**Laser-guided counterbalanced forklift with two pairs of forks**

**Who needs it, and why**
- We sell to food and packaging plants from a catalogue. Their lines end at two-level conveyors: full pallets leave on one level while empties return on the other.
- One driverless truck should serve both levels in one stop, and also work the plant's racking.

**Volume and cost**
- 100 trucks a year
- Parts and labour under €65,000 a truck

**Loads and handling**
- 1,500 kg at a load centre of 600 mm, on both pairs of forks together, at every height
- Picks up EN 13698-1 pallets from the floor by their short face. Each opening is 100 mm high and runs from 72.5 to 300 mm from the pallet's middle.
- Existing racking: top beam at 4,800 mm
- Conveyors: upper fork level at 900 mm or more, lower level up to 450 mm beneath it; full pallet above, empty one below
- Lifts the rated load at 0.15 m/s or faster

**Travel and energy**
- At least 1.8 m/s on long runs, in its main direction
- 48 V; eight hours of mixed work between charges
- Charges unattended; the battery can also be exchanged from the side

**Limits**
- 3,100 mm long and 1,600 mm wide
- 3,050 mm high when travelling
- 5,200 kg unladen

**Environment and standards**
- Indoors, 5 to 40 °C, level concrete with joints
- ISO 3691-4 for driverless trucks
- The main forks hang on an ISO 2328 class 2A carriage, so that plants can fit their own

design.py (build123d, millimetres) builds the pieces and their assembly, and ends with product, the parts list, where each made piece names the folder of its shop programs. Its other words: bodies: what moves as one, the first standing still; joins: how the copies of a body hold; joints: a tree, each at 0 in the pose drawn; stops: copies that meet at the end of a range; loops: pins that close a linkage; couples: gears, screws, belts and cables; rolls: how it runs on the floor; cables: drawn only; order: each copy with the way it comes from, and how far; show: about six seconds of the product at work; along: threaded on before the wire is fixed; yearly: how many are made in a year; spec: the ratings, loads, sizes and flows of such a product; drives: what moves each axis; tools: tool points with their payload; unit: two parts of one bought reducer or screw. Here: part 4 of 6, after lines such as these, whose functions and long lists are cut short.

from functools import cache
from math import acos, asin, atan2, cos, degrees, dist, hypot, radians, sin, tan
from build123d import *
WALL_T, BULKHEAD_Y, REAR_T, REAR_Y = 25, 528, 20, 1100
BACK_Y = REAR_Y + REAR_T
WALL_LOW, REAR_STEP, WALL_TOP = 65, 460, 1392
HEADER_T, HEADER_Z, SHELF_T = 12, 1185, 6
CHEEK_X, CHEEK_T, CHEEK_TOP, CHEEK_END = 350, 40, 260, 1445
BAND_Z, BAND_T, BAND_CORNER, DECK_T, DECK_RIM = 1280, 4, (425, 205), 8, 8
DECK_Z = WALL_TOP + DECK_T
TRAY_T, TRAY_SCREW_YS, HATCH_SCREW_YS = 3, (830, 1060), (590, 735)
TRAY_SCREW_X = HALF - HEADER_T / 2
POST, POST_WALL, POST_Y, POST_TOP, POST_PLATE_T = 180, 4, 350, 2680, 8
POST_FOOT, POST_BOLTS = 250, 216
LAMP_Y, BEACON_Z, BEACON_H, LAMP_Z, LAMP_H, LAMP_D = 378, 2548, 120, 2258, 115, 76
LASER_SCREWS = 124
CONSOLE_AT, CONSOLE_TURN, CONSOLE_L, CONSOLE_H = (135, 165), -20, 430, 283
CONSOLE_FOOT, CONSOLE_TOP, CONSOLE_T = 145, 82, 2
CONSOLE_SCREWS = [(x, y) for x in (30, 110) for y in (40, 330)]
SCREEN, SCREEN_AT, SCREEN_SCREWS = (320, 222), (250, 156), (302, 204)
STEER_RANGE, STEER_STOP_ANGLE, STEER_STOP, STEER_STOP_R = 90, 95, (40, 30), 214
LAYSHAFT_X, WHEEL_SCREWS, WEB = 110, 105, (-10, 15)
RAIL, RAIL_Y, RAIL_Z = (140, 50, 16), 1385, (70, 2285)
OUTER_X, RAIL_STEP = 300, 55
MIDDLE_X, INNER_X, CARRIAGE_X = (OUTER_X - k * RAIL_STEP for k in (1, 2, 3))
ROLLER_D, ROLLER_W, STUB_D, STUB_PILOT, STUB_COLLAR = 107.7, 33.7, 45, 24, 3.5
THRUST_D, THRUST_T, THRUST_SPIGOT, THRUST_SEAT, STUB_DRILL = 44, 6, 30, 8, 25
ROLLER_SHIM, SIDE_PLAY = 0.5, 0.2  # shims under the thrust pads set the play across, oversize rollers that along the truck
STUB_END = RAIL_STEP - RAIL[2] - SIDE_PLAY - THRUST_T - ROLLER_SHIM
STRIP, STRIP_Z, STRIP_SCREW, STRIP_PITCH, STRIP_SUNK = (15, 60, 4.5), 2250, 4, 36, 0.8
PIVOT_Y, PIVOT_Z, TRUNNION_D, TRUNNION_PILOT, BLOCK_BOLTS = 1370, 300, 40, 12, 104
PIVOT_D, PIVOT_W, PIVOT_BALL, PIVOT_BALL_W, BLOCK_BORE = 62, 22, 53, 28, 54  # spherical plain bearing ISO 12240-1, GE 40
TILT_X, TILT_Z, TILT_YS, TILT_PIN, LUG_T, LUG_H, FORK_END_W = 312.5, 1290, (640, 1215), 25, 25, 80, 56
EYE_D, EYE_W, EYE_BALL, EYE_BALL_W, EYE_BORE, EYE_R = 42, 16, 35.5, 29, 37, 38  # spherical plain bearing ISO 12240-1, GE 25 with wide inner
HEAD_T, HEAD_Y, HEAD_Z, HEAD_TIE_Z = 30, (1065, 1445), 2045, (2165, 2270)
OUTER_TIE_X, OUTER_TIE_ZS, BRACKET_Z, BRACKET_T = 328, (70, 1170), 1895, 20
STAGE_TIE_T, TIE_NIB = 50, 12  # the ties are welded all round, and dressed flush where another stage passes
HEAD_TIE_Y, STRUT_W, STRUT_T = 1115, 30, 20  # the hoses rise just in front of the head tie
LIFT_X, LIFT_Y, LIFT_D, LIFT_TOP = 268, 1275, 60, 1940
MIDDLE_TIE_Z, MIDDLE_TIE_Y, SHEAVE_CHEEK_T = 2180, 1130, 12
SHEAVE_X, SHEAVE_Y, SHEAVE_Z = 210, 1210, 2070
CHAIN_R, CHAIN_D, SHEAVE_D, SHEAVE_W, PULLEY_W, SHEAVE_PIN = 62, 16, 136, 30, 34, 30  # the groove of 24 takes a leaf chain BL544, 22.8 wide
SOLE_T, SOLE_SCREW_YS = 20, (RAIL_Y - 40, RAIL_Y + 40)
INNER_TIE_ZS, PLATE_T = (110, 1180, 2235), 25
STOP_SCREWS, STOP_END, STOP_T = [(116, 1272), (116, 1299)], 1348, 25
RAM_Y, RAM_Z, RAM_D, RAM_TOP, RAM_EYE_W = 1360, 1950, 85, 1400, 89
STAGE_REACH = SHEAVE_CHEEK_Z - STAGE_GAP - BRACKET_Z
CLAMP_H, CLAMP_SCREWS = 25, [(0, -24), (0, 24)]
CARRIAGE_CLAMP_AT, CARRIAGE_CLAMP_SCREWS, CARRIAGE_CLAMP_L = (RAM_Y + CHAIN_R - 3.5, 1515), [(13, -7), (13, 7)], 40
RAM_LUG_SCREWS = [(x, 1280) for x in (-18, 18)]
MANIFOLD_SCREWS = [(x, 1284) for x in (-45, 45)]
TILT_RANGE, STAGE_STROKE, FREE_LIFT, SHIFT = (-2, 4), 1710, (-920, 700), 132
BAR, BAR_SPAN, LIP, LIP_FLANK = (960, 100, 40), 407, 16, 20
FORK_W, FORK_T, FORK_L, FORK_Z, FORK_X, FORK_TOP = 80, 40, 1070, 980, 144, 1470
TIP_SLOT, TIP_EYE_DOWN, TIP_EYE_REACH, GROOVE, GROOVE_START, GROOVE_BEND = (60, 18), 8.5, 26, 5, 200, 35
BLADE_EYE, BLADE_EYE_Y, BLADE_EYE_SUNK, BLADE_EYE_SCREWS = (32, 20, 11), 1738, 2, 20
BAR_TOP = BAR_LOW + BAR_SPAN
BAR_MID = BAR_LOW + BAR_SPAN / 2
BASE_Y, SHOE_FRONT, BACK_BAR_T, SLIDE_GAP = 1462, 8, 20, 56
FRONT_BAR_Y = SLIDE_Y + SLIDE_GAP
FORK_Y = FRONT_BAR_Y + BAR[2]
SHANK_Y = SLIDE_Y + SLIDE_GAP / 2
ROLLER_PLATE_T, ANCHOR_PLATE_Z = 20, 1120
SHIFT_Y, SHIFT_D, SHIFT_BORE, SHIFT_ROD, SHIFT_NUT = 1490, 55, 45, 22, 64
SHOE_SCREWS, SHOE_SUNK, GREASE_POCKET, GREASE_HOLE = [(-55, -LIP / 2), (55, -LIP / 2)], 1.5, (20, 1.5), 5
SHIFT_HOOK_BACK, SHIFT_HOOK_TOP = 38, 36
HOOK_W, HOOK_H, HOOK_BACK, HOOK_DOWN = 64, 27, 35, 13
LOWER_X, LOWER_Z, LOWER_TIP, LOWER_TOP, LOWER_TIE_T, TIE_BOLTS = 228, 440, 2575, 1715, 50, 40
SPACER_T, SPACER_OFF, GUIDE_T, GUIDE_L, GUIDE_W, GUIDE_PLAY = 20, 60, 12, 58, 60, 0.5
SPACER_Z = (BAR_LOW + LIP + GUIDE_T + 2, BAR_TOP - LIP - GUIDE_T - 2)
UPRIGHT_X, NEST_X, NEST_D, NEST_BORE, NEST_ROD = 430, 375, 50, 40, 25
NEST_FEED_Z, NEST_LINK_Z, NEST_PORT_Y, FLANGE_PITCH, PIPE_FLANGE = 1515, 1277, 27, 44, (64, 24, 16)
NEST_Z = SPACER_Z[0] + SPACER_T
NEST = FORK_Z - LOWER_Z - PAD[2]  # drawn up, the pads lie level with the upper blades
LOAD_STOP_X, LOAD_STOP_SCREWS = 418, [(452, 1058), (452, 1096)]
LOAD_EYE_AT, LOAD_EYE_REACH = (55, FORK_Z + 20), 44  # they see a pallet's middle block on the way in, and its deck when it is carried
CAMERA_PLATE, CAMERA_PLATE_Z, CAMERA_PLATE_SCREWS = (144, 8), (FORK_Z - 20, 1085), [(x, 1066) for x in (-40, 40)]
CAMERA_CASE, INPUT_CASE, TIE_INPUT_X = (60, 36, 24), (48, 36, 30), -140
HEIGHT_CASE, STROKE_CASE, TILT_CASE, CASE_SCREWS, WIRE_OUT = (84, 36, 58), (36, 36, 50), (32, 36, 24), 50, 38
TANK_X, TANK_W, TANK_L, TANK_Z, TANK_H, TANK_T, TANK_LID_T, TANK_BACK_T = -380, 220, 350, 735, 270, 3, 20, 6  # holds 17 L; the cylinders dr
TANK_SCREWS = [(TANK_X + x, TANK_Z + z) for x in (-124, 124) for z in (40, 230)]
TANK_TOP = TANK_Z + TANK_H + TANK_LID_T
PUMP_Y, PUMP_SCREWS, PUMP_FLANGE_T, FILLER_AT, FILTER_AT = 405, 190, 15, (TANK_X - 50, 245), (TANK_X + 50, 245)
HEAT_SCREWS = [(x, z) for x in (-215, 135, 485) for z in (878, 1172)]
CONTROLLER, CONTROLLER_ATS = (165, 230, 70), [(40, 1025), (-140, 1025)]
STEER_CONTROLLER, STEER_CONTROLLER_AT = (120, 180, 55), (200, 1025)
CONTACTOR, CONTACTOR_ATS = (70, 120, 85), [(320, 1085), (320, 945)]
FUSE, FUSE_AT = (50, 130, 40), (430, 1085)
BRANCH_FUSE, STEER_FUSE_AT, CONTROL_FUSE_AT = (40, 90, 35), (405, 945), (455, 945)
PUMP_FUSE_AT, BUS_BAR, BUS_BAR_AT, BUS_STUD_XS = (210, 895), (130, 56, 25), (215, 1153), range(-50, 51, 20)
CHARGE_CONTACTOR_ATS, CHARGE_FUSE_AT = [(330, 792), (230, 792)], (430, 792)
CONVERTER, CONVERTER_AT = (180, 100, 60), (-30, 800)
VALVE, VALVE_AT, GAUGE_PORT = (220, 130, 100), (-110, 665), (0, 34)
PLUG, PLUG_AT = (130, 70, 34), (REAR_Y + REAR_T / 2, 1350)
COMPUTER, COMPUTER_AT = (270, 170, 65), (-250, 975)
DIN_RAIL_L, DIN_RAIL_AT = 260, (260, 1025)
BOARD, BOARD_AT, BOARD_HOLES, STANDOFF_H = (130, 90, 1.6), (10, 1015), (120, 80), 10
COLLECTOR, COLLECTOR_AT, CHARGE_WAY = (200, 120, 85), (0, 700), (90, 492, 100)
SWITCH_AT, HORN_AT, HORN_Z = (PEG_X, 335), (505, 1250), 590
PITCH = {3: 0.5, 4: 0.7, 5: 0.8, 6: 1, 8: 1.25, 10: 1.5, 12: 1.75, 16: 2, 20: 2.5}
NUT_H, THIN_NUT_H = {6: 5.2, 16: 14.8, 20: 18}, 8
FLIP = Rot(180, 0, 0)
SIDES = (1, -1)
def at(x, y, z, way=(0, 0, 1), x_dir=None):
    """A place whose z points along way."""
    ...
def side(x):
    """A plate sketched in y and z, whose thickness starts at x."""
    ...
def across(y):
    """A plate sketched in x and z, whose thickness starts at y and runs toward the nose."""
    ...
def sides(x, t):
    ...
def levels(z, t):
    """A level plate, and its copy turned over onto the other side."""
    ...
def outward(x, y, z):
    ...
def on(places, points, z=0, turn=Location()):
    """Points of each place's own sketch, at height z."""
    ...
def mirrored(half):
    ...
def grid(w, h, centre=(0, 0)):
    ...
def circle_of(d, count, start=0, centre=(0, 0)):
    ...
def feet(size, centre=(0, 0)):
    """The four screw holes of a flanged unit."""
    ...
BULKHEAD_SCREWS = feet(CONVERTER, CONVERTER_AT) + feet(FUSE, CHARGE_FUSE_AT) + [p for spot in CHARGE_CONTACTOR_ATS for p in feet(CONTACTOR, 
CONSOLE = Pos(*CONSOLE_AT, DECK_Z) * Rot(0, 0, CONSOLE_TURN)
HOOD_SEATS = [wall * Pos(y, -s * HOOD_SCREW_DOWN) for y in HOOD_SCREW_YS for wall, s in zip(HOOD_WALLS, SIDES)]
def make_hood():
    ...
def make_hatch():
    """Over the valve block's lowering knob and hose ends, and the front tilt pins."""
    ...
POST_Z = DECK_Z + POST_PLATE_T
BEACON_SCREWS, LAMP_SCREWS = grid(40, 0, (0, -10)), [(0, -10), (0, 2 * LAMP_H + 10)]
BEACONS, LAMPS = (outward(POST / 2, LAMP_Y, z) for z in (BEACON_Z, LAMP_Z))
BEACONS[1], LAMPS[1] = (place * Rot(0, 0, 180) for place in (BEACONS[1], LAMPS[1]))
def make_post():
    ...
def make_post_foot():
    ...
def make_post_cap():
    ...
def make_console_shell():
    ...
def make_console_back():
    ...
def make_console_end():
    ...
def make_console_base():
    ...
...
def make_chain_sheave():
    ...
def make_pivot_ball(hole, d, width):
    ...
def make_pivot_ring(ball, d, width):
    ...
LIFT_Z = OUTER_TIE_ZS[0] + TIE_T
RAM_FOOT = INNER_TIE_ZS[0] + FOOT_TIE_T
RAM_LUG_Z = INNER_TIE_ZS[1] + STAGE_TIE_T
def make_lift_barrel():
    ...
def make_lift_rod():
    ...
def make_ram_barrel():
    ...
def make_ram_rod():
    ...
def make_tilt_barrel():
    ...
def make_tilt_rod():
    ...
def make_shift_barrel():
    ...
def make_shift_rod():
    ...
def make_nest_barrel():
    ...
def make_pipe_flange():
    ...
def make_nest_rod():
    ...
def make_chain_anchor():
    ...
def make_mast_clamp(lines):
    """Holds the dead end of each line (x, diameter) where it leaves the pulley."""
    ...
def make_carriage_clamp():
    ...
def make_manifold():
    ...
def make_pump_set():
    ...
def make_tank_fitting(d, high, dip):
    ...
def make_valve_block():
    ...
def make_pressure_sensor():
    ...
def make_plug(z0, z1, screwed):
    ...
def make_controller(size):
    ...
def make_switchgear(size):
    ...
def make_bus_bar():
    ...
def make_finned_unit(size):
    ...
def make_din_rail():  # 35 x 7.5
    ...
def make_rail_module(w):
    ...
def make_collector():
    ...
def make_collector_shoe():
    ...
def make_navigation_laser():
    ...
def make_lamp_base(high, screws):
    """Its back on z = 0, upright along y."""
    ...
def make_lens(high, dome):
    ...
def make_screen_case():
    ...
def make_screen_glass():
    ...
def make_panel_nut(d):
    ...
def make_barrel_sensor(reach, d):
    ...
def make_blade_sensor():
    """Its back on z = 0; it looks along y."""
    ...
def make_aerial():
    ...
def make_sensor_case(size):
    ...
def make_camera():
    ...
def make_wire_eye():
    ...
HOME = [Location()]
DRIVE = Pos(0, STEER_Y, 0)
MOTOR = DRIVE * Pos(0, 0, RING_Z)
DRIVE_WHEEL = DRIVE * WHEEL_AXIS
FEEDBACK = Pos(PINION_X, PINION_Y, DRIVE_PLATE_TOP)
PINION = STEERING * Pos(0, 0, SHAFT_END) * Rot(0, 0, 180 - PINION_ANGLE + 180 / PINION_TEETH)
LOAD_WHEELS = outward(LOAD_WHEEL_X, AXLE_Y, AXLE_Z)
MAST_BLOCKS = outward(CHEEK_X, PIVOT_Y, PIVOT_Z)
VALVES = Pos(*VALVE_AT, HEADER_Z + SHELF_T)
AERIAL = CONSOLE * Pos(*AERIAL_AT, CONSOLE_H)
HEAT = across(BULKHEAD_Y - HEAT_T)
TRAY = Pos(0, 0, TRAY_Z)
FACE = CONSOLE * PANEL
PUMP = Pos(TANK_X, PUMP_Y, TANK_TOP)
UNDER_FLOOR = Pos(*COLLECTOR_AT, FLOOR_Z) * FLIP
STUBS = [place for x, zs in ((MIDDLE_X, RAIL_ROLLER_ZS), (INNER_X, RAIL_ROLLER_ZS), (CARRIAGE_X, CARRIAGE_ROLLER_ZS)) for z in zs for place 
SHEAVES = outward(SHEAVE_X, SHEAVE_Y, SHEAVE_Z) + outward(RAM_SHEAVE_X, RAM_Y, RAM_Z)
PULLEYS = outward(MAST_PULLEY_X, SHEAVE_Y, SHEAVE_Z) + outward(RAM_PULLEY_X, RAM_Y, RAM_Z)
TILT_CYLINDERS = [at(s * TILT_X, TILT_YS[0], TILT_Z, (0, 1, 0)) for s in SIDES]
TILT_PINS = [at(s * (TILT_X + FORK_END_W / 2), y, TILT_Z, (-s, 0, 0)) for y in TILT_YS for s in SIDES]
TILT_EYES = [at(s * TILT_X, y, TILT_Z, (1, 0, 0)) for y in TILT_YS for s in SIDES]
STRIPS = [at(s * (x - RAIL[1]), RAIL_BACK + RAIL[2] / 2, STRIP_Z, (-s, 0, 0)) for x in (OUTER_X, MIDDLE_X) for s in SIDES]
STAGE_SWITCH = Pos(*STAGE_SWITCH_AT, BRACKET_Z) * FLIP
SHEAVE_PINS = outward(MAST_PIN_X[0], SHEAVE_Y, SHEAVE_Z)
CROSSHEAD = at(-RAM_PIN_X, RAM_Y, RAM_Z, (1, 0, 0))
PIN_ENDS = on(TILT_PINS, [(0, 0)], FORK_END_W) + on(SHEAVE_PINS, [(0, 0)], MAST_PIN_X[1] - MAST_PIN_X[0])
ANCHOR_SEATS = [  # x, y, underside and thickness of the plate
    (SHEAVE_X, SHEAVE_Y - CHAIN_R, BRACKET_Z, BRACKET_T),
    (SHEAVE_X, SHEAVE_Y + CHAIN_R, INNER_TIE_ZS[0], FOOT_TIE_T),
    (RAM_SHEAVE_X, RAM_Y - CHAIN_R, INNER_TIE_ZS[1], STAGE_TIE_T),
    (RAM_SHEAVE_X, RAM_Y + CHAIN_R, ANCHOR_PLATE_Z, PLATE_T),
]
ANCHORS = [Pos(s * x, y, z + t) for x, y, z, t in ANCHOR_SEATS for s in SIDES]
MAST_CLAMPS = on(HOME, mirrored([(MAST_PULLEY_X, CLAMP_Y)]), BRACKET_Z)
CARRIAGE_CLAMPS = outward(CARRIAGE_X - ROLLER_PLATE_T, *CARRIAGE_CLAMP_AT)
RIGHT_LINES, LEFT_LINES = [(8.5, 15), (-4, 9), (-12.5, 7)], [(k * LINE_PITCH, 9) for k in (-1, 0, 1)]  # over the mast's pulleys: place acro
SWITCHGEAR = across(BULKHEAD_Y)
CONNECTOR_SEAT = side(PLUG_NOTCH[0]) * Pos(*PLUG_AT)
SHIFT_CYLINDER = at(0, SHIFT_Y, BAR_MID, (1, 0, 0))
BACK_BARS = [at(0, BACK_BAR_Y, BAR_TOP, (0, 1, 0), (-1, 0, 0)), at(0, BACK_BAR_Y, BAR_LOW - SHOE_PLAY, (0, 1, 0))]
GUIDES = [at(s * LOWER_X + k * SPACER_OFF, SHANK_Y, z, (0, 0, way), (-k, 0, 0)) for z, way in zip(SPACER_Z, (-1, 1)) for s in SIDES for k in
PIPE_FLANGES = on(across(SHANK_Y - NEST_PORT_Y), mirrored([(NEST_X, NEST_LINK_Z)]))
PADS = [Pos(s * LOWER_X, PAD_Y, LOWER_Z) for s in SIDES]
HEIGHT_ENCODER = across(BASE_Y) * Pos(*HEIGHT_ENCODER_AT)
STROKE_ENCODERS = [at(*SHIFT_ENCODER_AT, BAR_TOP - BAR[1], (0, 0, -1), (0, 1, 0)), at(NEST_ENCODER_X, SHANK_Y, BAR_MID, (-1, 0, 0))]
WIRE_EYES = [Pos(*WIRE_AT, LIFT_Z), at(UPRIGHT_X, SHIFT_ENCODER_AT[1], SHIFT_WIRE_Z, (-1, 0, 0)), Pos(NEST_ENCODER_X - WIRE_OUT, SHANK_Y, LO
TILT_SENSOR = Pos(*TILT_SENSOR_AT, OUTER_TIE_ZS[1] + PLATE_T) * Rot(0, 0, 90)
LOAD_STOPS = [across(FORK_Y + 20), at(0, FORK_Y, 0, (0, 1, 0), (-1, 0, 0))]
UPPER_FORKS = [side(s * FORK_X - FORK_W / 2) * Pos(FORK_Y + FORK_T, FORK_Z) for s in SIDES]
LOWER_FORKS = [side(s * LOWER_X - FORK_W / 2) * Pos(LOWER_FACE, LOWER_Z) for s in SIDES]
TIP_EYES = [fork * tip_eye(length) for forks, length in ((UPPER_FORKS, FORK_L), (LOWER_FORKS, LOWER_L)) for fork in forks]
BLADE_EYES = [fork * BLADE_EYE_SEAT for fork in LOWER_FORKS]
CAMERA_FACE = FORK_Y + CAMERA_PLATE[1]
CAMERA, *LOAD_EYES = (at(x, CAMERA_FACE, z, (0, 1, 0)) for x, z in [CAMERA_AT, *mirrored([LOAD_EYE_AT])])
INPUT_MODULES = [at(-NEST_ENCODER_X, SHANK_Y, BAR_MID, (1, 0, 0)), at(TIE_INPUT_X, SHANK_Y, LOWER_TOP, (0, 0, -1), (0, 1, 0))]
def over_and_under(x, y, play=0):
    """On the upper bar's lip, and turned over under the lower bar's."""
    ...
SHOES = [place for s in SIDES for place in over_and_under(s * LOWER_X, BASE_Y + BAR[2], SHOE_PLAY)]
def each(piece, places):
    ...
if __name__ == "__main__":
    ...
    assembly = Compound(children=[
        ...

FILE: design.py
        Pos(0, 0, WALL_TOP) * make_hatch(),  # Hatch-1
        *each(make_screw("ISO7380 M6x12"), on(TRAY, mirrored([(TRAY_SCREW_X, y) for y in HATCH_SCREW_YS]))),  # Hatch screw
        Location() * make_hood(),  # Hood-1
        *each(make_tube(6.4, 18, 0, 1.6), HOOD_SEATS),  # Hood washer
        *each(make_screw("ISO7380 M6x12"), on(HOOD_SEATS, [(0, 0)], 1.6)),  # Hood screw
        Pos(0, POST_Y, POST_Z) * make_post(),  # Post-1
        Pos(0, POST_Y, DECK_Z) * make_post_foot(),  # Post foot-1
        Pos(0, POST_Y, POST_TOP - POST_PLATE_T) * make_post_cap(),  # Post cap-1
        *each(make_screw("ISO4017 M8x16"), on(HOME, grid(POST_BOLTS, POST_BOLTS, (0, POST_Y)), POST_Z)),  # Post screw
        Pos(0, POST_Y, POST_TOP) * make_navigation_laser(),  # Navigation laser-1
        *each(make_screw("ISO4762 M6x12"), on(HOME, circle_of(LASER_SCREWS, 3, 90, (0, POST_Y)), POST_TOP + 5)),  # Laser screw
        *each(make_lamp_base(BEACON_H, BEACON_SCREWS), BEACONS),  # Beacon base
        *each(make_lens(BEACON_H, 12), BEACONS),  # Beacon lens
        *each(make_lamp_base(2 * LAMP_H, LAMP_SCREWS), LAMPS),  # Lamp base
        *each(make_lens(LAMP_H - 1, 4), LAMPS),  # Amber lens
        *each(make_lens(LAMP_H - 1, 4), on(LAMPS, [(0, LAMP_H + 1)])),  # Red lens
        *each(make_screw("ISO7380 M4x10"), on(BEACONS, BEACON_SCREWS, 4) + on(LAMPS, LAMP_SCREWS, 4)),  # Lamp screw
        CONSOLE * make_console_shell(),  # Console shell-1
        CONSOLE * side(0) * make_console_back(),  # Console back-1
        *each(make_console_end(), [CONSOLE * across(y) for y in (CONSOLE_T, CONSOLE_L)]),  # Console end
        CONSOLE * make_console_base(),  # Console base-1
        *each(make_screw("ISO4762 M6x16"), on(CONSOLE, CONSOLE_SCREWS, -DECK_T, FLIP)),  # Console screw
        AERIAL * make_aerial(),  # Aerial-1
        AERIAL * Pos(0, 0, -CONSOLE_T) * make_panel_nut(12),  # Aerial nut-1
        FACE * Pos(*SCREEN_AT) * make_screen_case(),  # Screen case-1
        FACE * Pos(*SCREEN_AT, 3) * make_screen_glass(),  # Screen glass-1
        *each(make_clinch_nut(4), on(FACE, grid(*SCREEN_SCREWS, SCREEN_AT), -CONSOLE_T, FLIP)),  # Screen nut
        *each(make_screw("ISO4762 M4x10"), on(FACE, grid(*SCREEN_SCREWS, SCREEN_AT), 5)),  # Screen screw
        across(TANK_Y[1]) * Pos(TANK_X, TANK_Z) * make_tank_shell(),  # Tank shell-1
        side(TANK_X + TANK_W / 2 - TANK_T) * make_tank_side(),  # Tank side-1
        across(TANK_Y[0]) * Pos(TANK_X, TANK_Z) * make_tank_front(),  # Tank front-1
        across(BULKHEAD_Y) * make_tank_back(),  # Tank back-1
        Pos(0, 0, TANK_Z + TANK_H) * make_tank_lid(),  # Tank lid-1
        *each(make_screw("ISO4762 M8x20"), on(across(TANK_Y[1]), TANK_SCREWS)),  # Tank screw
        PUMP * make_pump_set(),  # Pump set-1
        *each(make_screw("ISO4762 M8x25"), on(PUMP, circle_of(PUMP_SCREWS, 4, 45), PUMP_FLANGE_T)),  # Pump screw
        Pos(*FILLER_AT, TANK_TOP) * make_tank_fitting(60, 60, 26),  # Breather-1
        Pos(*FILTER_AT, TANK_TOP) * make_tank_fitting(76, 130, 250),  # Return filter-1
        VALVES * make_valve_block(),  # Valve block-1
        VALVES * Pos(*GAUGE_PORT, VALVE[2]) * make_pressure_sensor(),  # Pressure sensor-1
        *each(make_screw("ISO4762 M6x12"), on(HOME, feet(VALVE, VALVE_AT), HEADER_Z + SHELF_T + 5)),  # Valve screw
        across(BULKHEAD_Y) * make_heat_plate(),  # Heat plate-1
        *each(make_screw("ISO4762 M8x25"), on(HEAT, HEAT_SCREWS)),  # Heat plate screw
        HEAT * Pos(*CONTROLLER_ATS[0]) * make_controller(CONTROLLER),  # Traction controller-1
        HEAT * Pos(*CONTROLLER_ATS[1]) * make_controller(CONTROLLER),  # Pump controller-1
        HEAT * Pos(*STEER_CONTROLLER_AT) * make_controller(STEER_CONTROLLER),  # Steering controller-1
        *each(make_switchgear(CONTACTOR), on(HEAT, CONTACTOR_ATS)),  # Main contactor
        HEAT * Pos(*FUSE_AT) * make_switchgear(FUSE),  # Main fuse-1
        HEAT * Pos(*STEER_FUSE_AT) * make_switchgear(BRANCH_FUSE),  # Steering fuse-1
        HEAT * Pos(*CONTROL_FUSE_AT) * make_switchgear(BRANCH_FUSE),  # Control fuse-1
        HEAT * Pos(*PUMP_FUSE_AT) * Rot(0, 0, 90) * make_switchgear(FUSE),  # Pump fuse-1
        HEAT * Pos(*BUS_BAR_AT) * make_bus_bar(),  # Minus bar-1
        *each(make_switchgear(CONTACTOR), on(SWITCHGEAR, CHARGE_CONTACTOR_ATS)),  # Charge contactor
        SWITCHGEAR * Pos(*CHARGE_FUSE_AT) * make_switchgear(FUSE),  # Charge fuse-1
        SWITCHGEAR * Pos(*CONVERTER_AT) * make_finned_unit(CONVERTER),  # Converter-1
        *each(make_screw("ISO4762 M5x12"), on(HEAT, PANEL_SCREWS, 5) + on(SWITCHGEAR, BULKHEAD_SCREWS, 5)),  # Panel screw
        CONNECTOR_SEAT * make_plug(-PLUG[0] / 2, 15, True),  # Battery socket-1
        CONNECTOR_SEAT * make_plug(15, PLUG[0] / 2 + 15, False),  # Battery plug-1
        *each(make_screw("ISO4762 M6x45"), on(CONNECTOR_SEAT, grid(0, PLUG[1] - 16), PLUG[2])),  # Socket screw
        across(BACK_Y) * Pos(*SWITCH_AT) * FLIP * make_barrel_sensor(REAR_T, 18),  # Door switch-1
        UNDER_FLOOR * make_collector(),  # Collector-1
        *each(make_collector_shoe(), on(UNDER_FLOOR, grid(110, 0), COLLECTOR[2])),  # Collector shoe
        *each(make_screw("ISO4762 M8x16"), on(UNDER_FLOOR, feet(COLLECTOR), 5)),  # Collector screw
        TRAY * Pos(*COMPUTER_AT) * make_finned_unit(COMPUTER),  # Computer-1
        *each(make_screw("ISO4762 M5x12"), on(TRAY, feet(COMPUTER, COMPUTER_AT), 5)),  # Computer screw
        TRAY * Pos(*DIN_RAIL_AT) * make_din_rail(),  # Mounting rail-1
        *each(make_screw("ISO7380 M5x8"), on(TRAY, grid(DIN_RAIL_L - 24, 0, DIN_RAIL_AT), 1)),  # Rail screw
        TRAY * Pos(DIN_RAIL_AT[0] - 48, DIN_RAIL_AT[1]) * make_rail_module(112),  # Safety controller-1
        TRAY * Pos(DIN_RAIL_AT[0] + 35, DIN_RAIL_AT[1]) * make_rail_module(45),  # Radio-1
        TRAY * Pos(DIN_RAIL_AT[0] + 82, DIN_RAIL_AT[1]) * make_rail_module(40),  # Fuse block-1
        TRAY * Pos(*BOARD_AT, STANDOFF_H) * make_output_board(),  # Output board-1
        *each(make_standoff(), on(TRAY, grid(*BOARD_HOLES, BOARD_AT))),  # Standoff
        *each(make_screw("ISO4762 M3x6"), on(TRAY, grid(*BOARD_HOLES, BOARD_AT), STANDOFF_H + BOARD[2])),  # Board screw
        *each(make_mast_block(), MAST_BLOCKS),  # Mast block
        *each(make_pivot_ring(PIVOT_BALL, PIVOT_D, PIVOT_W), on(MAST_BLOCKS, [(0, 0)], PIVOT_BALL_W / 2)),  # Mast bush
        *each(make_pivot_ball(TRUNNION_D, PIVOT_BALL, PIVOT_BALL_W), on(MAST_BLOCKS, [(0, 0)], PIVOT_BALL_W / 2)),  # Mast ball
        *each(make_screw("ISO4017 M20x110"), on(HOME, mirrored(grid(0, BLOCK_BOLTS, (CHEEK_X + CHEEK_T / 2, PIVOT_Y))), 2 * PIVOT_Z - CHEEK_TOP)),  # Mast bolt
        *each(make_outer_rail(), [Pos(s * OUTER_X, RAIL_Y, RAIL_Z[0]) * Rot(0, 0, s * 90) for s in SIDES]),  # Outer rail
        Pos(0, 0, OUTER_TIE_ZS[0]) * make_outer_foot_tie(),  # Outer foot tie-1
        Pos(0, 0, OUTER_TIE_ZS[1]) * make_outer_tie(),  # Outer tie-1
        TILT_SENSOR * make_sensor_case(TILT_CASE),  # Tilt sensor-1
        *each(make_screw("ISO4762 M6x16"), on([TILT_SENSOR, *STROKE_ENCODERS, *INPUT_MODULES], grid(0, CASE_SCREWS), 5)),  # Sensor screw
        *each(make_cylinder_bracket(), levels(BRACKET_Z, BRACKET_T)),  # Cylinder bracket
        STAGE_SWITCH * make_barrel_sensor(STAGE_REACH, 18),  # Stage switch-1
        *each(make_head_plate(), sides(OUTER_X, HEAD_T)),  # Head plate
        across(HEAD_TIE_Y) * make_head_tie(),  # Head tie-1
        *each(make_chain_strut(), sides(SHEAVE_X - STRUT_T / 2, STRUT_T)),  # Chain strut
        *each(make_tilt_lug(), sides(OUTER_X, LUG_T)),  # Tilt lug
        *each(make_trunnion(), outward(OUTER_X, PIVOT_Y, PIVOT_Z)),  # Trunnion
        *each(make_tilt_barrel(), TILT_CYLINDERS),  # Tilt barrel
        *each(make_tilt_rod(), TILT_CYLINDERS),  # Tilt rod
        *each(make_tilt_pin(), TILT_PINS),  # Tilt pin
        *each(make_pivot_ring(EYE_BALL, EYE_D, EYE_W), TILT_EYES),  # Tilt bush
        *each(make_pivot_ball(TILT_PIN, EYE_BALL, EYE_BALL_W), TILT_EYES),  # Tilt ball
        *each(make_grease_nipple(), [Pos(*place.position) * Pos(0, 0, LUG_H / 2) for place in TILT_EYES]),  # Tilt nipple
        *each(make_tube(13, 37, 0, 3), PIN_ENDS),  # Pin washer
        *each(make_screw("ISO4017 M12x20"), on(PIN_ENDS, [(0, 0)], 3)),  # Pin screw
        *each(make_lift_barrel(), on(HOME, mirrored([(LIFT_X, LIFT_Y)]), LIFT_Z)),  # Lift barrel
        *each(make_lift_rod(), on(HOME, mirrored([(LIFT_X, LIFT_Y)]), LIFT_Z)),  # Lift rod
        *each(make_screw("ISO4017 M12x50"), on(HOME, mirrored([(LIFT_X, LIFT_Y)]), OUTER_TIE_ZS[0], FLIP)),  # Barrel screw
        *each(make_screw("ISO4017 M12x70"), on(HOME, [(0, RAM_Y)], INNER_TIE_ZS[0], FLIP)),  # Ram foot screw
        *each(make_screw("ISO4017 M12x70"), on(HOME, mirrored([(LIFT_X, LIFT_Y)]), MIDDLE_TIE_Z + STAGE_TIE_T)),  # Rod screw
        *each(make_moving_rail(), [Pos(s * x, RAIL_Y, RAIL_Z[0]) * Rot(0, 0, s * 90) for x in (MIDDLE_X, INNER_X) for s in SIDES]),  # Moving rail
        *each(make_wear_strip(), STRIPS),  # Wear strip
        *each(make_screw("ISO10642 M4x12"), on(STRIPS, grid(0, STRIP_PITCH), STRIP[2] - STRIP_SUNK)),  # Strip screw
        *each(make_roller_stub(), STUBS),  # Roller stub
        *each(make_tube(THRUST_SPIGOT + 0.2, 42, 0, ROLLER_SHIM), on(STUBS, [(0, 0)], STUB_END)),  # Roller shim
        *each(make_thrust_pad(), on(STUBS, [(0, 0)], STUB_END + ROLLER_SHIM)),  # Thrust pad
        *each(make_roller_inner(), on(STUBS, [(0, 0)], STUB_COLLAR)),  # Roller inner
        *each(make_roller_tyre(), on(STUBS, [(0, 0)], STUB_COLLAR)),  # Roller tyre
        Pos(0, 0, MIDDLE_TIE_Z) * make_middle_tie(),  # Middle tie-1
        *each(make_outer_sheave_cheek(), sides(SHEAVE_X + SHEAVE_W / 2 + 0.5, SHEAVE_CHEEK_T)),  # Outer sheave cheek
        *each(make_inner_sheave_cheek(), sides(SHEAVE_X - SHEAVE_W / 2 - 0.5 - SHEAVE_CHEEK_T, SHEAVE_CHEEK_T)),  # Inner sheave cheek
        Pos(0, 0, RAIL_Z[0] - SOLE_T) * make_middle_sole(),  # Middle sole-1
        *each(make_screw("ISO4017 M8x35"), on(HOME, mirrored([(MIDDLE_X - RAIL[2] / 2, y) for y in SOLE_SCREW_YS]), RAIL_Z[0] - SOLE_T, FLIP)),  # Sole screw
        *each(make_sheave_pin(), SHEAVE_PINS),  # Sheave pin
        CROSSHEAD * make_crosshead_pin(),  # Crosshead pin-1
        CROSSHEAD * Pos(0, 0, 2 * RAM_PIN_X) * make_end_washer(),  # Crosshead washer-1
        CROSSHEAD * Pos(0, 0, 2 * RAM_PIN_X + 5) * make_screw("ISO10642 M8x25"),  # Crosshead screw-1
        *each(make_chain_sheave(), SHEAVES),  # Chain sheave
        *each(make_sheave_inner(), SHEAVES),  # Sheave bush
        *each(make_hose_pulley(), PULLEYS[:2]),  # Hose pulley
        *each(make_ram_pulley(), PULLEYS[2:]),  # Ram pulley
        Pos(0, 0, INNER_TIE_ZS[0]) * make_inner_foot_tie(),  # Inner foot tie-1
        Pos(0, 0, INNER_TIE_ZS[1]) * make_inner_tie(),  # Inner tie-1
        Pos(0, 0, INNER_TIE_ZS[2]) * make_inner_head_tie(),  # Inner head tie-1
        *each(make_carriage_stop(), levels(INNER_TIE_ZS[0] - STOP_T, STOP_T)),  # Carriage stop
        *each(make_screw("ISO4762 M10x40"), on(HOME, mirrored(STOP_SCREWS), INNER_TIE_ZS[0] - STOP_T, FLIP)),  # Carriage stop screw
        Pos(0, RAM_Y, RAM_FOOT) * make_ram_barrel(),  # Ram barrel-1
        Pos(0, RAM_Y, RAM_FOOT) * make_ram_rod(),  # Ram rod-1
        *each(make_screw("ISO4762 M10x30"), on(HOME, RAM_LUG_SCREWS, RAM_LUG_Z + 12)),  # Ram screw
        *each(make_chain_anchor(), ANCHORS),  # Chain anchor
        *each(make_nut(16, THIN_NUT_H), [place * Rot(0, 0, 30) for place in ANCHORS]),  # Anchor lock nut
        *each(make_mast_clamp(RIGHT_LINES), MAST_CLAMPS[:1]),  # Right mast clamp
        *each(make_mast_clamp(LEFT_LINES), MAST_CLAMPS[1:]),  # Left mast clamp
        *each(make_screw("ISO4762 M6x35"), on(MAST_CLAMPS, CLAMP_SCREWS, -CLAMP_H, FLIP)),  # Mast clamp screw
        *each(make_carriage_clamp(), CARRIAGE_CLAMPS),  # Carriage clamp
        *each(make_screw("ISO4762 M6x45"), on(CARRIAGE_CLAMPS, CARRIAGE_CLAMP_SCREWS, 7 - CARRIAGE_CLAMP_L, FLIP)),  # Carriage clamp screw
        *each(make_nut(16), [Pos(s * x, y, z - NUT_H[16]) * Rot(0, 0, 30) for x, y, z, t in ANCHOR_SEATS for s in SIDES]),  # Anchor nut
        Pos(0, 0, RAM_FOOT) * make_manifold(),  # Manifold-1
        *each(make_screw("ISO4762 M8x50"), on(HOME, MANIFOLD_SCREWS, RAM_FOOT + 35)),  # Manifold screw
        *each(make_roller_plate(), sides(CARRIAGE_X - ROLLER_PLATE_T, ROLLER_PLATE_T)),  # Roller plate
        Pos(0, 0, ANCHOR_PLATE_Z) * make_anchor_plate(),  # Anchor plate-1
        *each(make_carriage_bar(), over_and_under(0, BASE_Y)),  # Carriage bar
        HEIGHT_ENCODER * make_sensor_case(HEIGHT_CASE),  # Height encoder-1
        *each(make_screw("ISO4762 M6x16"), on(HEIGHT_ENCODER, grid(0, CASE_SCREWS), 5)),  # Height encoder screw
        *each(make_sensor_case(STROKE_CASE), STROKE_ENCODERS),  # Stroke encoder
        *each(make_wire_eye(), WIRE_EYES),  # Wire eye
        SHIFT_CYLINDER * make_shift_barrel(),  # Shift barrel-1
        SHIFT_CYLINDER * make_tube(SHIFT_D, SHIFT_NUT, CARRIAGE_X, CARRIAGE_X + 12),  # Shift barrel nut-1
        SHIFT_CYLINDER * make_shift_rod(),  # Shift rod-1
        SHIFT_CYLINDER * Pos(0, 0, UPRIGHT_X + SPACER_T) * make_screw("ISO4017 M12x40"),  # Shift screw-1
        *each(make_back_bar(), BACK_BARS),  # Back bar
        *each(make_fork_bar(), over_and_under(0, FRONT_BAR_Y)),  # Fork bar
        *each(make_shank_spacer(), [place for k in SIDES for place in sides(LOWER_X + k * SPACER_OFF - SPACER_T / 2, SPACER_T)]),  # Shank spacer
        *each(make_upright(), sides(UPRIGHT_X, SPACER_T)),  # Upright
        *each(make_cylinder_seat(), levels(SPACER_Z[0], SPACER_T)),  # Cylinder seat
        side(UPRIGHT_X) * make_shift_lug(),  # Shift lug-1
        *each(make_shift_hook(), SHOES),  # Shift hook
        *each(make_shift_shoe(), SHOES),  # Shift shoe

        *each(make_screw("ISO10642 M5x20"), on(SHOES, SHOE_SCREWS, SHOE_SUNK, FLIP)),  # Shoe screw
        *each(make_grease_nipple(), on(SHOES, [(0, -LIP / 2)], SHIFT_HOOK_TOP)),  # Grease nipple
        *each(make_shank_guide(), GUIDES),  # Shank guide
        *each(make_tube(8.4, 16, 0, 1.6), on(GUIDES, [(0, 0)], GUIDE_T)),  # Guide washer
        *each(make_screw("ISO4762 M8x30"), on(GUIDES, [(0, 0)], GUIDE_T + 1.6)),  # Guide screw
        *each(make_nest_barrel(), on(HOME, mirrored([(NEST_X, SHANK_Y)]), NEST_Z)),  # Nest barrel
        *each(make_nest_rod(), on(HOME, mirrored([(NEST_X, SHANK_Y)]), NEST_Z)),  # Nest rod
        *each(make_screw("ISO4017 M12x40"), on(HOME, mirrored([(NEST_X, SHANK_Y)]), SPACER_Z[0], FLIP)),  # Nest barrel screw
        *each(make_pipe_flange(), PIPE_FLANGES),  # Pipe flange
        *each(make_screw("ISO4762 M6x25"), on(PIPE_FLANGES, grid(FLANGE_PITCH, 0), PIPE_FLANGE[2])),  # Flange screw
        Pos(0, SHANK_Y - NEST_PORT_Y - PIPE_FLANGE[2] / 2, NEST_LINK_Z) * make_link_pipe(),  # Link pipe-1
        *each(make_lower_fork(), LOWER_FORKS),  # Lower fork
        *each(make_blade_sensor(), BLADE_EYES),  # Blade sensor
        *each(make_screw("ISO4762 M3x12"), on(BLADE_EYES, grid(BLADE_EYE_SCREWS, 0), BLADE_EYE[2] - 4)),  # Blade sensor screw
        Pos(0, 0, LOWER_TOP) * make_fork_tie(),  # Fork tie-1
        *each(make_screw("ISO4017 M16x70"), on(HOME, mirrored(grid(TIE_BOLTS, 0, (LOWER_X, SHANK_Y))), LOWER_TOP + LOWER_TIE_T)),  # Tie bolt
        *each(make_screw("ISO4017 M12x70"), on(HOME, mirrored([(NEST_X, SHANK_Y)]), LOWER_TOP + LOWER_TIE_T)),  # Nest rod screw
        *each(make_fork_pad(), PADS),  # Fork pad
        *each(make_upper_fork(), UPPER_FORKS),  # Upper fork
        *each(make_lock_pin(), [Pos(s * FORK_X, FORK_Y - LIP / 2, BAR_TOP + HOOK_H) for s in SIDES]),  # Lock pin
        *each(make_load_stop(), LOAD_STOPS),  # Load stop
        *each(make_screw("ISO4762 M8x40"), [at(x, FORK_Y + 20, z, (0, 1, 0)) for x, z in mirrored(LOAD_STOP_SCREWS)]),  # Load stop screw
        across(CAMERA_FACE) * make_camera_plate(),  # Camera plate-1
        *each(make_screw("ISO4762 M8x25"), on(across(CAMERA_FACE), CAMERA_PLATE_SCREWS, 0, FLIP)),  # Camera plate screw
        CAMERA * make_camera(),  # Pallet camera-1
        *each(make_screw("ISO4762 M6x12"), on(CAMERA, grid(0, CASE_SCREWS), 5)),  # Camera screw
        *each(make_barrel_sensor(LOAD_EYE_REACH, 12), LOAD_EYES),  # Load sensor
        *each(make_barrel_sensor(TIP_EYE_REACH, 8), TIP_EYES),  # Tip sensor
        *each(make_sensor_case(INPUT_CASE), INPUT_MODULES),  # Input module
    ])

S235, S355, C45, CRMO, ACETAL = "mild steel S235", "structural steel S355", "steel C45", "alloy steel 42CrMo4", "acetal (POM)"
YELLOW, BLACK, DARK, GREY = "#e8e632 paint", "#232524 paint", "#363a39 paint", "#9a9c98 paint"
FRONT_EYE, REAR_EYE = "safety laser scanner 24 V 19 W, 190 degrees", "safety laser scanner 24 V 8 W, 270 degrees"
SLEWING = "sealed four-point slewing ring, race 298, 100 outer teeth of module 4"
GEARBOX = "helical and bevel wheel gearbox 25:1, oil filled, with taper roller bearings and lip seal"
TRACTION = "induction traction motor 48 V 4.5 kW, 2800 rpm, 15 N m"
SPRING_BRAKE = "spring-applied brake 60 N m, 24 V, bore 30, 165 x 66.3"
GEARMOTOR = "servo motor 48 V 0.8 kW with encoder and 50:1 gear head"
ANGLE_ENCODER = "two-channel multi-turn absolute steering encoder 24 V with feedback pinion of 18 teeth"
WIDE_WASHER = "large washer ISO7093 M12, 37 x 3"
STOPPER = "latching red mushroom switch for a 22 mm hole, 40 mm head, two forced-opening contacts"
BEACON, SIGNAL = "amber LED beacon 24 V 4 W, side mounted", "red and amber LED signal lamp 24 V 6 W, side mounted"
TOUCH_PANEL = "touch panel 12 inch, 24 V 18 W"
PUMP_SET = "pump set: induction motor 48 V 6 kW with gear pump 11 cm3, 24 L/min at 130 bar, flange with O-ring"
CONNECTOR, CHARGER = "battery connector 350 A, two poles", "sprung charging collector 48 V 200 A, two poles"
TILT_CYLINDER = "hydraulic cylinder 50/30 x 110, double acting, fork ends for 25 mm pins, 180 bar"
LIFT_CYLINDER = "hydraulic mast cylinder 50/45 x 1710, single acting, with hose-burst valve, 180 bar"
RAM_CYLINDER = "hydraulic free-lift cylinder 70/50 x 810, single acting, with hose-burst valve, 180 bar"
SHIFT_RAM = "hydraulic cylinder 45/22 x 264, double acting, 180 bar"
NEST_CYLINDER = "hydraulic cylinder 40/25 x 528, double acting, with feed tubes and counterbalance valve, 180 bar"
MAST_ROLLER = "sealed mast roller bearing 45 x 107.7 x 34"
CHAIN_ROLLER = "sealed chain roller with full-complement roller bearing, bore 30, tread 108, for leaf chain BL544, 60 kN static"
PIVOT_BEARING = "spherical plain bearing GE 40, maintenance-free, sealed, 40 x 62 x 28"
EYE_BEARING = "spherical plain bearing GE 25 HO-2RS, steel on steel with grease groove, sealed, 25 x 42 x 29, 48 kN"
HOOK_FORK = "forged fork arm ISO 2330, 80 x 40 x 1070, with hooks and sprung latch pin ISO 2328 class 2A, 800 kg at 600; slot and groove for a tip sensor"
BLANK_FORK = "forged fork arm ISO 2330, 80 x 40 x 997, without hooks, 800 kg at 600; shank 1275, milled straight to 0.2 and unpainted, two M16 in its end; seats and groove for two sensors"


def made(folder, material, finish):
    return {"folder": folder, "material": material, "finish": finish}


def unit(name, material, finish, grams, threads=()):
    return {"bought": name, "material": material, "finish": finish, "grams": grams, "threads": list(threads)}


def female(d, points, z0, z1, pitch=None):
    return [{"male": False, "d": d, "pitch": pitch or PITCH[d], "from": [x, y, z0], "to": [x, y, z1]} for x, y in points]


def male(d, z0, z1, pitch=None):
    return [{**female(d, [(0, 0)], z0, z1, pitch)[0], "male": True}]


def thread_at(d, place, depth, pitch=None):
    """A thread that runs into a bought piece from a place."""
    return {"male": False, "d": d, "pitch": pitch or PITCH[d], "from": list(place.position), "to": list((place * Pos(0, 0, -depth)).position)}


def copies(name, first, last=None):
    """Copies 1 to first, or first to last."""
    return [f"{name}-{k}" for k in (range(first, last + 1) if last else range(1, first + 1))]


def joined(how, first, *others):
    return [[first, other, how] for other in others]


def paired(how, firsts, seconds):
    return [[a, b, how] for a, b in zip(firsts, seconds)]


def hinge(name, on, place, axis=None, **more):
    axis = axis or [round(v, 6) for v in Plane(place).z_dir]
    return {"name": name, "type": "hinge", "on": on, "moves": more.pop("moves", name), "at": list(place.position), "axis": axis, **more}


def slide(name, on, moves, point, axis, travel, **more):
    return {"name": name, "type": "slide", "on": on, "moves": moves, "at": point, "axis": axis, "range": list(travel), **more}


def put(way, travel, *names):
    return {"put": list(names), "from": list(way), "travel": travel}


def by_way(names, *moves):
    return {"put": names, "path": [list(move) for move in moves]}


def one_by_one(way, travel, *names):
    return [put(way, travel, name) for name in names]


def from_sides(travel, names, way=1):
    """Odd copies from +x and even ones from -x, or the other way round."""
    return [put((s * way, 0, 0), travel, *names[k::2]) for k, s in enumerate(SIDES)]


def along(places, travel, names, way=1):
    """Each copy along the z of its place."""
    return [put(Plane(place).z_dir * way, travel, name) for place, name in zip(places, names)]


def group(name, *steps):
    return {"group": name, "steps": [{"put": steps[0]}, *steps[1:]]}


def rollers(first):
    """The four rollers of one stage."""
    stubs, shims, pads, inners, tyres = (copies(name, first, first + 3) for name in ("Roller stub", "Roller shim", "Thrust pad", "Roller inner", "Roller tyre"))
    return [*from_sides(20, stubs), *[put((s, 0, 0), 40, *pair) for s, pair in zip(SIDES * 2, zip(inners, tyres))], *from_sides(20, shims), *from_sides(20, pads)]


def wear_strips(first):
    """The two strips of one stage, from between its rails."""
    return [put((-s, 0, 0), 20, *names) for k, s in enumerate(SIDES, first) for names in ([f"Wear strip-{k}"], copies("Strip screw", 2 * k - 1, 2 * k))]


X, Y, Z = [1, 0, 0], [0, 1, 0], [0, 0, 1]
RIGHT, LEFT, FRONT, REAR, ABOVE, BELOW = X, [-1, 0, 0], [0, -1, 0], Y, Z, [0, 0, -1]
HANDS = ("right", "left")
ALONG_FACE, UP_FACE, FACING = Plane(FACE).x_dir, Plane(FACE).y_dir, Plane(FACE).z_dir
LAST_PANEL_SCREW = len(PANEL_SCREWS + BULKHEAD_SCREWS)
CARRIERS = ["middle mast"] * 4 + ["inner mast"] * 4 + ["carriage"] * 4

# All welds are MAG fillets; those of the nose corners are butt seams, dressed flush.
JOINS = [
    *joined("weld", "Bulkhead-1", "Battery floor-1", "Door side-1", "Closed side-1", "Drive plate-1", "Shelf-1", *copies("Header", 2), *copies("Tilt anchor", 2), *copies("Battery guide", 3)),
    *joined("weld", "Rear wall-1", "Battery floor-1", "Door side-1", "Closed side-1", "Shelf-1", "Horn bracket-1", *copies("Header", 2), *copies("Wheel cheek", 2), *copies("Battery guide", 4, 6)),
    *joined("weld", "Battery floor-1", "Door side-1", "Closed side-1", *copies("Roller rack", 2)),
    *joined("weld", "Drive plate-1", "Door side-1", "Closed side-1", *copies("Nose corner", 2), *copies("Steering stop", 2)),
    *joined("weld", "Tray beam-1", *copies("Header", 2)),
    *joined("weld", "Shelf-1", *copies("Header", 2)),
    *paired("weld", ["Door side-1", "Closed side-1"], [*copies("Nose corner", 2)]),
    *joined("weld", "Door rib-1", "Nose door-1", "Door baffle-1"),
    *joined("weld", "Battery door-1", *copies("Door tongue", 2)),
    *joined("weld", "Door side hanger-1", "Scanner bracket-1"),
    *joined("weld", "Deck-1", "Band-1", "Deck flange-1"),
    *joined("weld", "Band-1", "Deck flange-1", "Catch nut-1"),
    *joined("weld", "Tray-1", *copies("Hood rail", 2)),
    *joined("weld", "Post-1", "Post foot-1", "Post cap-1"),
    *joined("weld", "Console shell-1", "Console back-1", *copies("Console end", 2)),
    *joined("weld", "Console back-1", *copies("Console end", 2)),
    *joined("weld", "Console base-1", "Console shell-1", "Console back-1", *copies("Console end", 2)),
    *joined("weld", "Tank shell-1", "Tank side-1", "Tank front-1", "Tank back-1", "Tank lid-1"),
    *joined("weld", "Tank side-1", "Tank front-1", "Tank back-1", "Tank lid-1"),
    *joined("weld", "Tank lid-1", "Tank front-1", "Tank back-1"),
    *[join for k in (1, 2) for join in (
        *joined("weld", f"Outer rail-{k}", "Outer foot tie-1", "Outer tie-1", f"Cylinder bracket-{k}", f"Head plate-{k}", f"Tilt lug-{k}", f"Trunnion-{k}"),
        *joined("weld", f"Head plate-{k}", "Head tie-1"),
        *joined("weld", f"Chain strut-{k}", "Head tie-1", f"Cylinder bracket-{k}"),
        *joined("weld", f"Moving rail-{k}", "Middle tie-1", f"Outer sheave cheek-{k}", f"Roller stub-{k}", f"Roller stub-{k + 2}"),
        *joined("weld", "Middle tie-1", f"Outer sheave cheek-{k}", f"Inner sheave cheek-{k}"),
        *joined("weld", f"Moving rail-{k + 2}", "Inner foot tie-1", "Inner tie-1", "Inner head tie-1", f"Roller stub-{k + 4}", f"Roller stub-{k + 6}"),
        *joined("weld", f"Roller plate-{k}", "Anchor plate-1", *copies("Carriage bar", 2), f"Roller stub-{k + 8}", f"Roller stub-{k + 10}"),
        *joined("weld", f"Back bar-{k}", *copies("Shank spacer", 4), *copies("Upright", 2), f"Shift hook-{k}", f"Shift hook-{k + 2}"),
        *joined("weld", f"Fork bar-{k}", *copies("Shank spacer", 4), *copies("Upright", 2)),
        *joined("weld", f"Cylinder seat-{k}", f"Shank spacer-{k}", f"Upright-{k}"),
        *joined("press", f"Load hub-{k}", f"Load tyre-{k}", f"Wheel bearing outer-{2 * k - 1}", f"Wheel bearing outer-{2 * k}"),
        *joined("press", f"Mast block-{k}", f"Mast bush-{k}"),
        *joined("press", f"Trunnion-{k}", f"Mast ball-{k}"),
    )],
    *joined("weld", "Upright-1", "Shift lug-1"),
    *joined("solder", "Link pipe-1", *copies("Pipe flange", 2)),  # silver-brazed in a jig
    *paired("press", copies("Tilt anchor", 2) + copies("Tilt lug", 2), copies("Tilt bush", 4)),
    *joined("press", "Drive hub-1", "Drive tyre-1"),
    *joined("press", "Traction rotor-1", "Gearbox input-1"),
    *joined("press", "Bulkhead-1", *copies("Cover pin", 4), *copies("Door peg", 2)),
    *joined("press", "Rear wall-1", *copies("Door peg", 3, 4)),
    *joined("press", "Drive plate-1", *copies("Steering dowel", 2), *copies("Door pin", 2)),
    *joined("press", "Tray-1", *copies("Tray nut", 6)),
    *joined("press", "Console shell-1", *copies("Screen nut", 4)),
    *paired("press", [*copies("Roller stub", 12)], [*copies("Roller inner", 12)]),
    *paired("press", copies("Roller stub", 12), copies("Thrust pad", 12)),
    *paired("glue", copies("Lower fork", 2), copies("Fork pad", 2)),
    *joined("glue", "Header-1", "Rating plate-1"),
    *joined("glue", "Cover-1", *copies("Cover block", 4), *copies("Cover ledge", 2)),
    *joined("glue", "Screen case-1", "Screen glass-1"),
    *joined("snap", "Mounting rail-1", "Safety controller-1", "Radio-1", "Fuse block-1"),
    *joined("rests", "Battery-1", *copies("Battery roller", 9)),
    *joined("rests", "Battery door-1", "Door side-1"),
]

JOINTS = [
    hinge("steering", "frame", DRIVE, moves="steer", range=[-STEER_RANGE, STEER_RANGE]),
    hinge("traction", "steer", DRIVE_WHEEL, moves="wheel"),
    hinge("rotor", "steer", MOTOR),
    hinge("layshaft", "steer", DRIVE * Pos(LAYSHAFT_X, 0, 300)),
    hinge("pinion", "frame", PINION),
    hinge("feedback", "frame", FEEDBACK),
    *[hinge(f"{hand} wheel", "frame", place, X) for hand, place in zip(HANDS, LOAD_WHEELS)],
    hinge("tilt", "frame", Pos(0, PIVOT_Y, PIVOT_Z), X, moves="outer mast", range=list(TILT_RANGE)),
    *[hinge(f"{hand} tilt barrel", "frame", place, X, range=[-3, 3]) for hand, place in zip(HANDS, TILT_CYLINDERS)],
    *[slide(f"{hand} tilt rod", f"{hand} tilt barrel", f"{hand} tilt rod", list(place.position), Y, (-72, 38)) for hand, place in zip(HANDS, TILT_CYLINDERS)],
    slide("mast lift", "outer mast", "middle mast", [0, RAIL_Y, 500], Z, (0, STAGE_STROKE)),
    slide("inner lift", "middle mast", "inner mast", [0, RAIL_Y, 500], Z, (0, STAGE_STROKE)),
    slide("free lift", "inner mast", "carriage", [0, RAIL_Y, BAR_MID], Z, FREE_LIFT, after={"nest": NEST}),
    slide("ram", "inner mast", "ram", [0, RAM_Y, RAM_TOP], Z, [v / 2 for v in FREE_LIFT]),
    slide("side shift", "carriage", "shift frame", [0, BASE_Y + BAR[2], BAR_TOP], X, (-SHIFT, SHIFT)),
    slide("nest", "shift frame", "lower forks", [0, SHANK_Y, BAR_MID], Z, (0, NEST)),
    *[hinge(f"roller {k + 1}", CARRIERS[k], place, X) for k, place in enumerate(STUBS)],
    *[hinge(f"{name} {k + 1}", "middle mast" if k < 2 else "ram", place, X) for name, places in (("sheave", SHEAVES), ("pulley", PULLEYS)) for k, place in enumerate(places)],
]

ORDER = [
    # the chassis is welded and painted
    {"put": ["Bulkhead-1"]},
    *one_by_one(REAR, 100, "Battery floor-1", "Rear wall-1"),
    put(ABOVE, 50, *copies("Roller rack", 2)),
    put(REAR, 30, *copies("Battery guide", 3)),
    put(FRONT, 30, *copies("Battery guide", 4, 6)),
    put(REAR, 100, *copies("Tilt anchor", 2)),
    *one_by_one(REAR, 100, "Horn bracket-1", *copies("Wheel cheek", 2)),
    put(FRONT, 100, "Drive plate-1"),
    put(BELOW, 30, *copies("Steering stop", 2)),
    *from_sides(100, ["Door side-1", "Closed side-1"]),
    put(FRONT, 200, *copies("Nose corner", 2)),
    put(RIGHT, 1200, "Shelf-1"),
    *from_sides(100, [*copies("Header", 2)]),
    put(ABOVE, 50, "Tray beam-1"),
    put(RIGHT, 10, "Rating plate-1"),
    put(FRONT, 60, *copies("Cover pin", 4), *copies("Door peg", 3, 4)),
    put(REAR, 40, *copies("Door peg", 2)),
    put(ABOVE, 40, *copies("Door pin", 2)),
    put(FRONT, 40, *copies("Window guard", 2), "Power guard-1", "Bulkhead grommet-1"),
    put(ABOVE, 70, *copies("Plate grommet", 2)),
    *[put(RIGHT, 40, f"Tilt bush-{k}", f"Tilt ball-{k}") for k in (1, 2)],
    put(ABOVE, 20, *copies("Tilt nipple", 2)),
    # ballast, wheels and feet
    *one_by_one(BELOW, 420, *copies("Inner ballast plate", 2), *copies("Ballast plate", 2), *copies("Short ballast plate", 2)),
    *one_by_one(ABOVE, 120, *copies("Inner ballast plate", 3, 4), *copies("Ballast plate", 3, 4)),
    put(ABOVE, 570, *copies("Ballast rod", 4)),
    put(BELOW, 40, *copies("Ballast nut", 4)),
    put(ABOVE, 40, *copies("Ballast nut", 5, 8)),
    *[step for k, s in zip((1, 2), SIDES) for step in (
        group(f"load wheel {k}", [f"Load hub-{k}"],
              put((s, 0, 0), 140, f"Load tyre-{k}"),
              put((-s, 0, 0), 40, f"Wheel bearing inner-{2 * k - 1}", f"Wheel bearing outer-{2 * k - 1}"),
              put((s, 0, 0), 110, f"Bearing spacer-{k}"),
              put((s, 0, 0), 40, f"Wheel bearing inner-{2 * k}", f"Wheel bearing outer-{2 * k}"),
              put((-s, 0, 0), 20, f"Wheel spacer-{2 * k - 1}"),
              put((s, 0, 0), 20, f"Wheel spacer-{2 * k}")),
        put(REAR, 350, f"@load wheel {k}"),
        put((s, 0, 0), 220, f"Load axle-{k}"),
        *one_by_one((-s, 0, 0), 45, f"Axle washer-{k}", f"Axle screw-{k}"),
    )],
    group("right foot", ["Door side hanger-1"], put(LEFT, 30, "Scanner bracket-1"), put(BELOW, 30, "Foot-1"), put(ABOVE, 130, *copies("Foot screw", 2)), put(FRONT, 30, "Front scanner-1", "Front scanner head-1"), put(REAR, 30, *copies("Front scanner screw", 4))),
    group("left foot", ["Closed side hanger-1"], put(BELOW, 30, "Foot-2"), put(ABOVE, 130, *copies("Foot screw", 3, 4))),
    put(BELOW, 250, "@right foot"),
    put(BELOW, 250, "@left foot"),
    *from_sides(40, [*copies("Hanger screw", 4)]),
    put(BELOW, 40, "Collector-1", *copies("Collector shoe", 2)),
    put(BELOW, 30, *copies("Collector screw", 4)),
    put(FRONT, 100, "Converter-1", "Charge contactor-1", "Charge fuse-1"),
    put(FRONT, 20, *copies("Panel screw", len(PANEL_SCREWS) + 1, LAST_PANEL_SCREW - 4)),
    # drive unit and steering
    group("drive unit", ["Gear case-1", "Gearbox input-1", "Gearbox layshaft-1", "Gearbox output-1"],
          put(BELOW, 30, "Steering lug-1"),
          put(BELOW, 50, *copies("Lug screw", 2)),
          group("drive wheel", ["Drive hub-1"], put(LEFT, 150, "Drive tyre-1")),
          put(LEFT, 150, "@drive wheel"),
          put(LEFT, 110, *copies("Wheel screw", 6)),
          put(ABOVE, 50, "Traction stator-1", "Traction rotor-1"),
          put(ABOVE, 40, *copies("Motor screw", 4)),
          put(ABOVE, 420, "Slewing ring inner-1", "Slewing ring gear-1"),
          put(ABOVE, 30, "Home spacer-1"),
          put(ABOVE, 70, *copies("Outer ring screw", 7), "Home screw-1"),
          put(ABOVE, 70, "Brake body-1", "Brake disc-1"),
          put(ABOVE, 90, *copies("Brake screw", 3)),
          put(ABOVE, 20, "Motor encoder-1"),
          put(ABOVE, 20, *copies("Encoder screw", 2))),
    put(BELOW, 800, "@drive unit"),
    put(ABOVE, 90, *copies("Inner ring screw", 8)),
    group("steering drive", ["Steering motor-1", "Steering shaft-1"],
          put(Plane(PINION).x_dir, 20, "Pinion key-1"),
          *one_by_one(BELOW, 50, "Steering pinion-1", "Pinion washer-1", "Pinion screw-1")),
    put(ABOVE, 140, "@steering drive"),
    put(ABOVE, 120, "Steering encoder-1", "Encoder pinion-1"),
    put(ABOVE, 900, *copies("Steering screw", 8), *copies("Steering dowel", 2), "Home switch-1"),
    # hydraulics and power
    put(FRONT, 100, "Charge contactor-2"),
    put(FRONT, 20, *copies("Panel screw", LAST_PANEL_SCREW - 3, LAST_PANEL_SCREW)),
    group("tank", ["Tank shell-1"], put(ABOVE, 30, "Tank side-1"), put(FRONT, 30, "Tank front-1"), put(REAR, 30, "Tank back-1"), put(ABOVE, 30, "Tank lid-1"),
          put(ABOVE, 320, "Pump set-1"), put(ABOVE, 270, *copies("Pump screw", 4), "Breather-1", "Return filter-1")),
    put(FRONT, 600, "@tank"),
    put(FRONT, 30, *copies("Tank screw", 4)),
    put(FRONT, 600, "Heat plate-1"),
    put(FRONT, 30, *copies("Heat plate screw", 6)),
    put(FRONT, 100, "Traction controller-1", "Pump controller-1", "Steering controller-1", *copies("Main contactor", 2), "Main fuse-1", "Pump fuse-1", "Steering fuse-1", "Control fuse-1", "Minus bar-1"),
    put(FRONT, 20, *copies("Panel screw", len(PANEL_SCREWS))),
    put(ABOVE, 220, "Valve block-1"),
    put(ABOVE, 20, *copies("Valve screw", 4), "Pressure sensor-1"),
    put(ABOVE, 90, "Battery socket-1", "Battery plug-1"),
    put(RIGHT, 50, *copies("Socket screw", 2)),
    put(REAR, 40, *copies("Hose guard", 2), *copies("Grommet", 2), "Door switch-1"),
    put(ABOVE, 30, "Horn-1"),
    put(BELOW, 20, *copies("Horn screw", 2)),
    *[put(REAR, 600, f"Tilt barrel-{k}", f"Tilt rod-{k}") for k in (1, 2)],
    # the mast is built aside, stage in stage
    group("carriage", ["Anchor plate-1"],
          *from_sides(30, [*copies("Roller plate", 2)]),
          put(REAR, 80, *copies("Carriage bar", 2)),
          *rollers(9),
          *from_sides(30, [*copies("Carriage clamp", 2)], -1),
          put(LEFT, 60, *copies("Carriage clamp screw", 2)),
          put(RIGHT, 60, *copies("Carriage clamp screw", 3, 4)),
          put(ABOVE, 20, *copies("Anchor lock nut", 7, 8)),
          put(ABOVE, 100, *copies("Chain anchor", 7, 8)),
          put(BELOW, 60, *copies("Anchor nut", 7, 8))),
    group("ram", ["Ram barrel-1", "Ram rod-1"],
          put(LEFT, 40, "Chain sheave-4", "Sheave bush-4"),
          put(LEFT, 40, "Ram pulley-2"),
          put(LEFT, 230, "Crosshead pin-1"),
          put(RIGHT, 70, "Chain sheave-3", "Sheave bush-3"),
          *one_by_one(RIGHT, 70, "Ram pulley-1", "Crosshead washer-1", "Crosshead screw-1")),
    group("inner mast", ["Inner foot tie-1"],
          put(REAR, 100, *copies("Moving rail", 3, 4)),
          put(FRONT, 50, "Inner tie-1", "Inner head tie-1"),
          *rollers(5),
          put(REAR, 200, "@ram"),
          put(BELOW, 80, "Ram foot screw-1"),
          put(ABOVE, 40, *copies("Ram screw", 2)),
          put(FRONT, 80, "Manifold-1"),
          put(ABOVE, 60, *copies("Manifold screw", 2), *copies("Anchor lock nut", 3, 6)),
          put(ABOVE, 100, *copies("Chain anchor", 3, 6)),
          put(BELOW, 60, *copies("Anchor nut", 3, 6)),
          put(BELOW, 1550, "@carriage"),
          put(BELOW, 30, *copies("Carriage stop", 2)),
          put(BELOW, 45, *copies("Carriage stop screw", 4))),
    group("middle mast", ["Middle tie-1"],
          put(BELOW, 50, *copies("Outer sheave cheek", 2), *copies("Inner sheave cheek", 2)),
          put(REAR, 100, *copies("Moving rail", 2)),
          *rollers(1),
          *wear_strips(3),
          put(BELOW, 2300, "@inner mast"),
          *[put(FRONT, 200, f"Chain sheave-{k}", f"Sheave bush-{k}") for k in (1, 2)],
          *one_by_one(FRONT, 200, *copies("Hose pulley", 2)),
          *from_sides(100, [*copies("Sheave pin", 2)], -1),
          *from_sides(30, [*copies("Pin washer", 5, 6)]),
          *from_sides(30, [*copies("Pin screw", 5, 6)]),
          put(BELOW, 30, "Middle sole-1"),
          put(BELOW, 40, *copies("Sole screw", 4))),
    group("mast", ["Outer foot tie-1"],
          put(ABOVE, 50, *copies("Outer rail", 2)),
          put(FRONT, 100, "Outer tie-1", *copies("Cylinder bracket", 2)),
          *from_sides(30, [*copies("Head plate", 2), *copies("Tilt lug", 2), *copies("Trunnion", 2)]),
          put(FRONT, 40, "Head tie-1"),
          put(REAR, 40, *copies("Chain strut", 2)),
          *wear_strips(1),
          *[put(RIGHT, 40, f"Tilt bush-{k}", f"Tilt ball-{k}") for k in (3, 4)],
          put(ABOVE, 20, *copies("Tilt nipple", 3, 4)),
          *[put(ABOVE, 2200, f"Lift barrel-{k}", f"Lift rod-{k}") for k in (1, 2)],
          put(BELOW, 60, *copies("Barrel screw", 2)),
          put(ABOVE, 60, *copies("Anchor lock nut", 2), "Wire eye-1", "Tilt sensor-1"),
          put(ABOVE, 20, *copies("Sensor screw", 2)),
          put(ABOVE, 100, *copies("Chain anchor", 2)),
          put(BELOW, 70, *copies("Anchor nut", 2), "Right mast clamp-1", "Left mast clamp-1", "Stage switch-1"),
          put(BELOW, 45, *copies("Mast clamp screw", 4)),
          put(ABOVE, 2300, "@middle mast"),
          put(ABOVE, 60, *copies("Rod screw", 2)),
          *[step for k, s in zip((1, 2), SIDES) for step in (group(f"block {k}", [f"Mast block-{k}"], put((-s, 0, 0), 50, f"Mast bush-{k}", f"Mast ball-{k}")), put((s, 0, 0), 50, f"@block {k}"))]),
    put(REAR, 500, "@mast"),
    put(ABOVE, 120, *copies("Mast bolt", 4)),
    *from_sides(70, [*copies("Tilt pin", 4)]),
    *[by_way(names[k::2], (-30 * s, 0, 0), (0, 0, 400), (0, -300, 0)) for names in ([*copies("Pin washer", 4)], [*copies("Pin screw", 4)]) for k, s in enumerate(SIDES)],
    # side shifter and forks
    put(LEFT, 620, "Shift barrel-1", "Shift rod-1"),
    put(RIGHT, 320, "Shift barrel nut-1"),
    put(ABOVE, 80, "Height encoder-1"),
    put(FRONT, 20, *copies("Height encoder screw", 2)),
    put(REAR, 60, "Stroke encoder-1"),
    put(BELOW, 20, *copies("Sensor screw", 3, 4)),
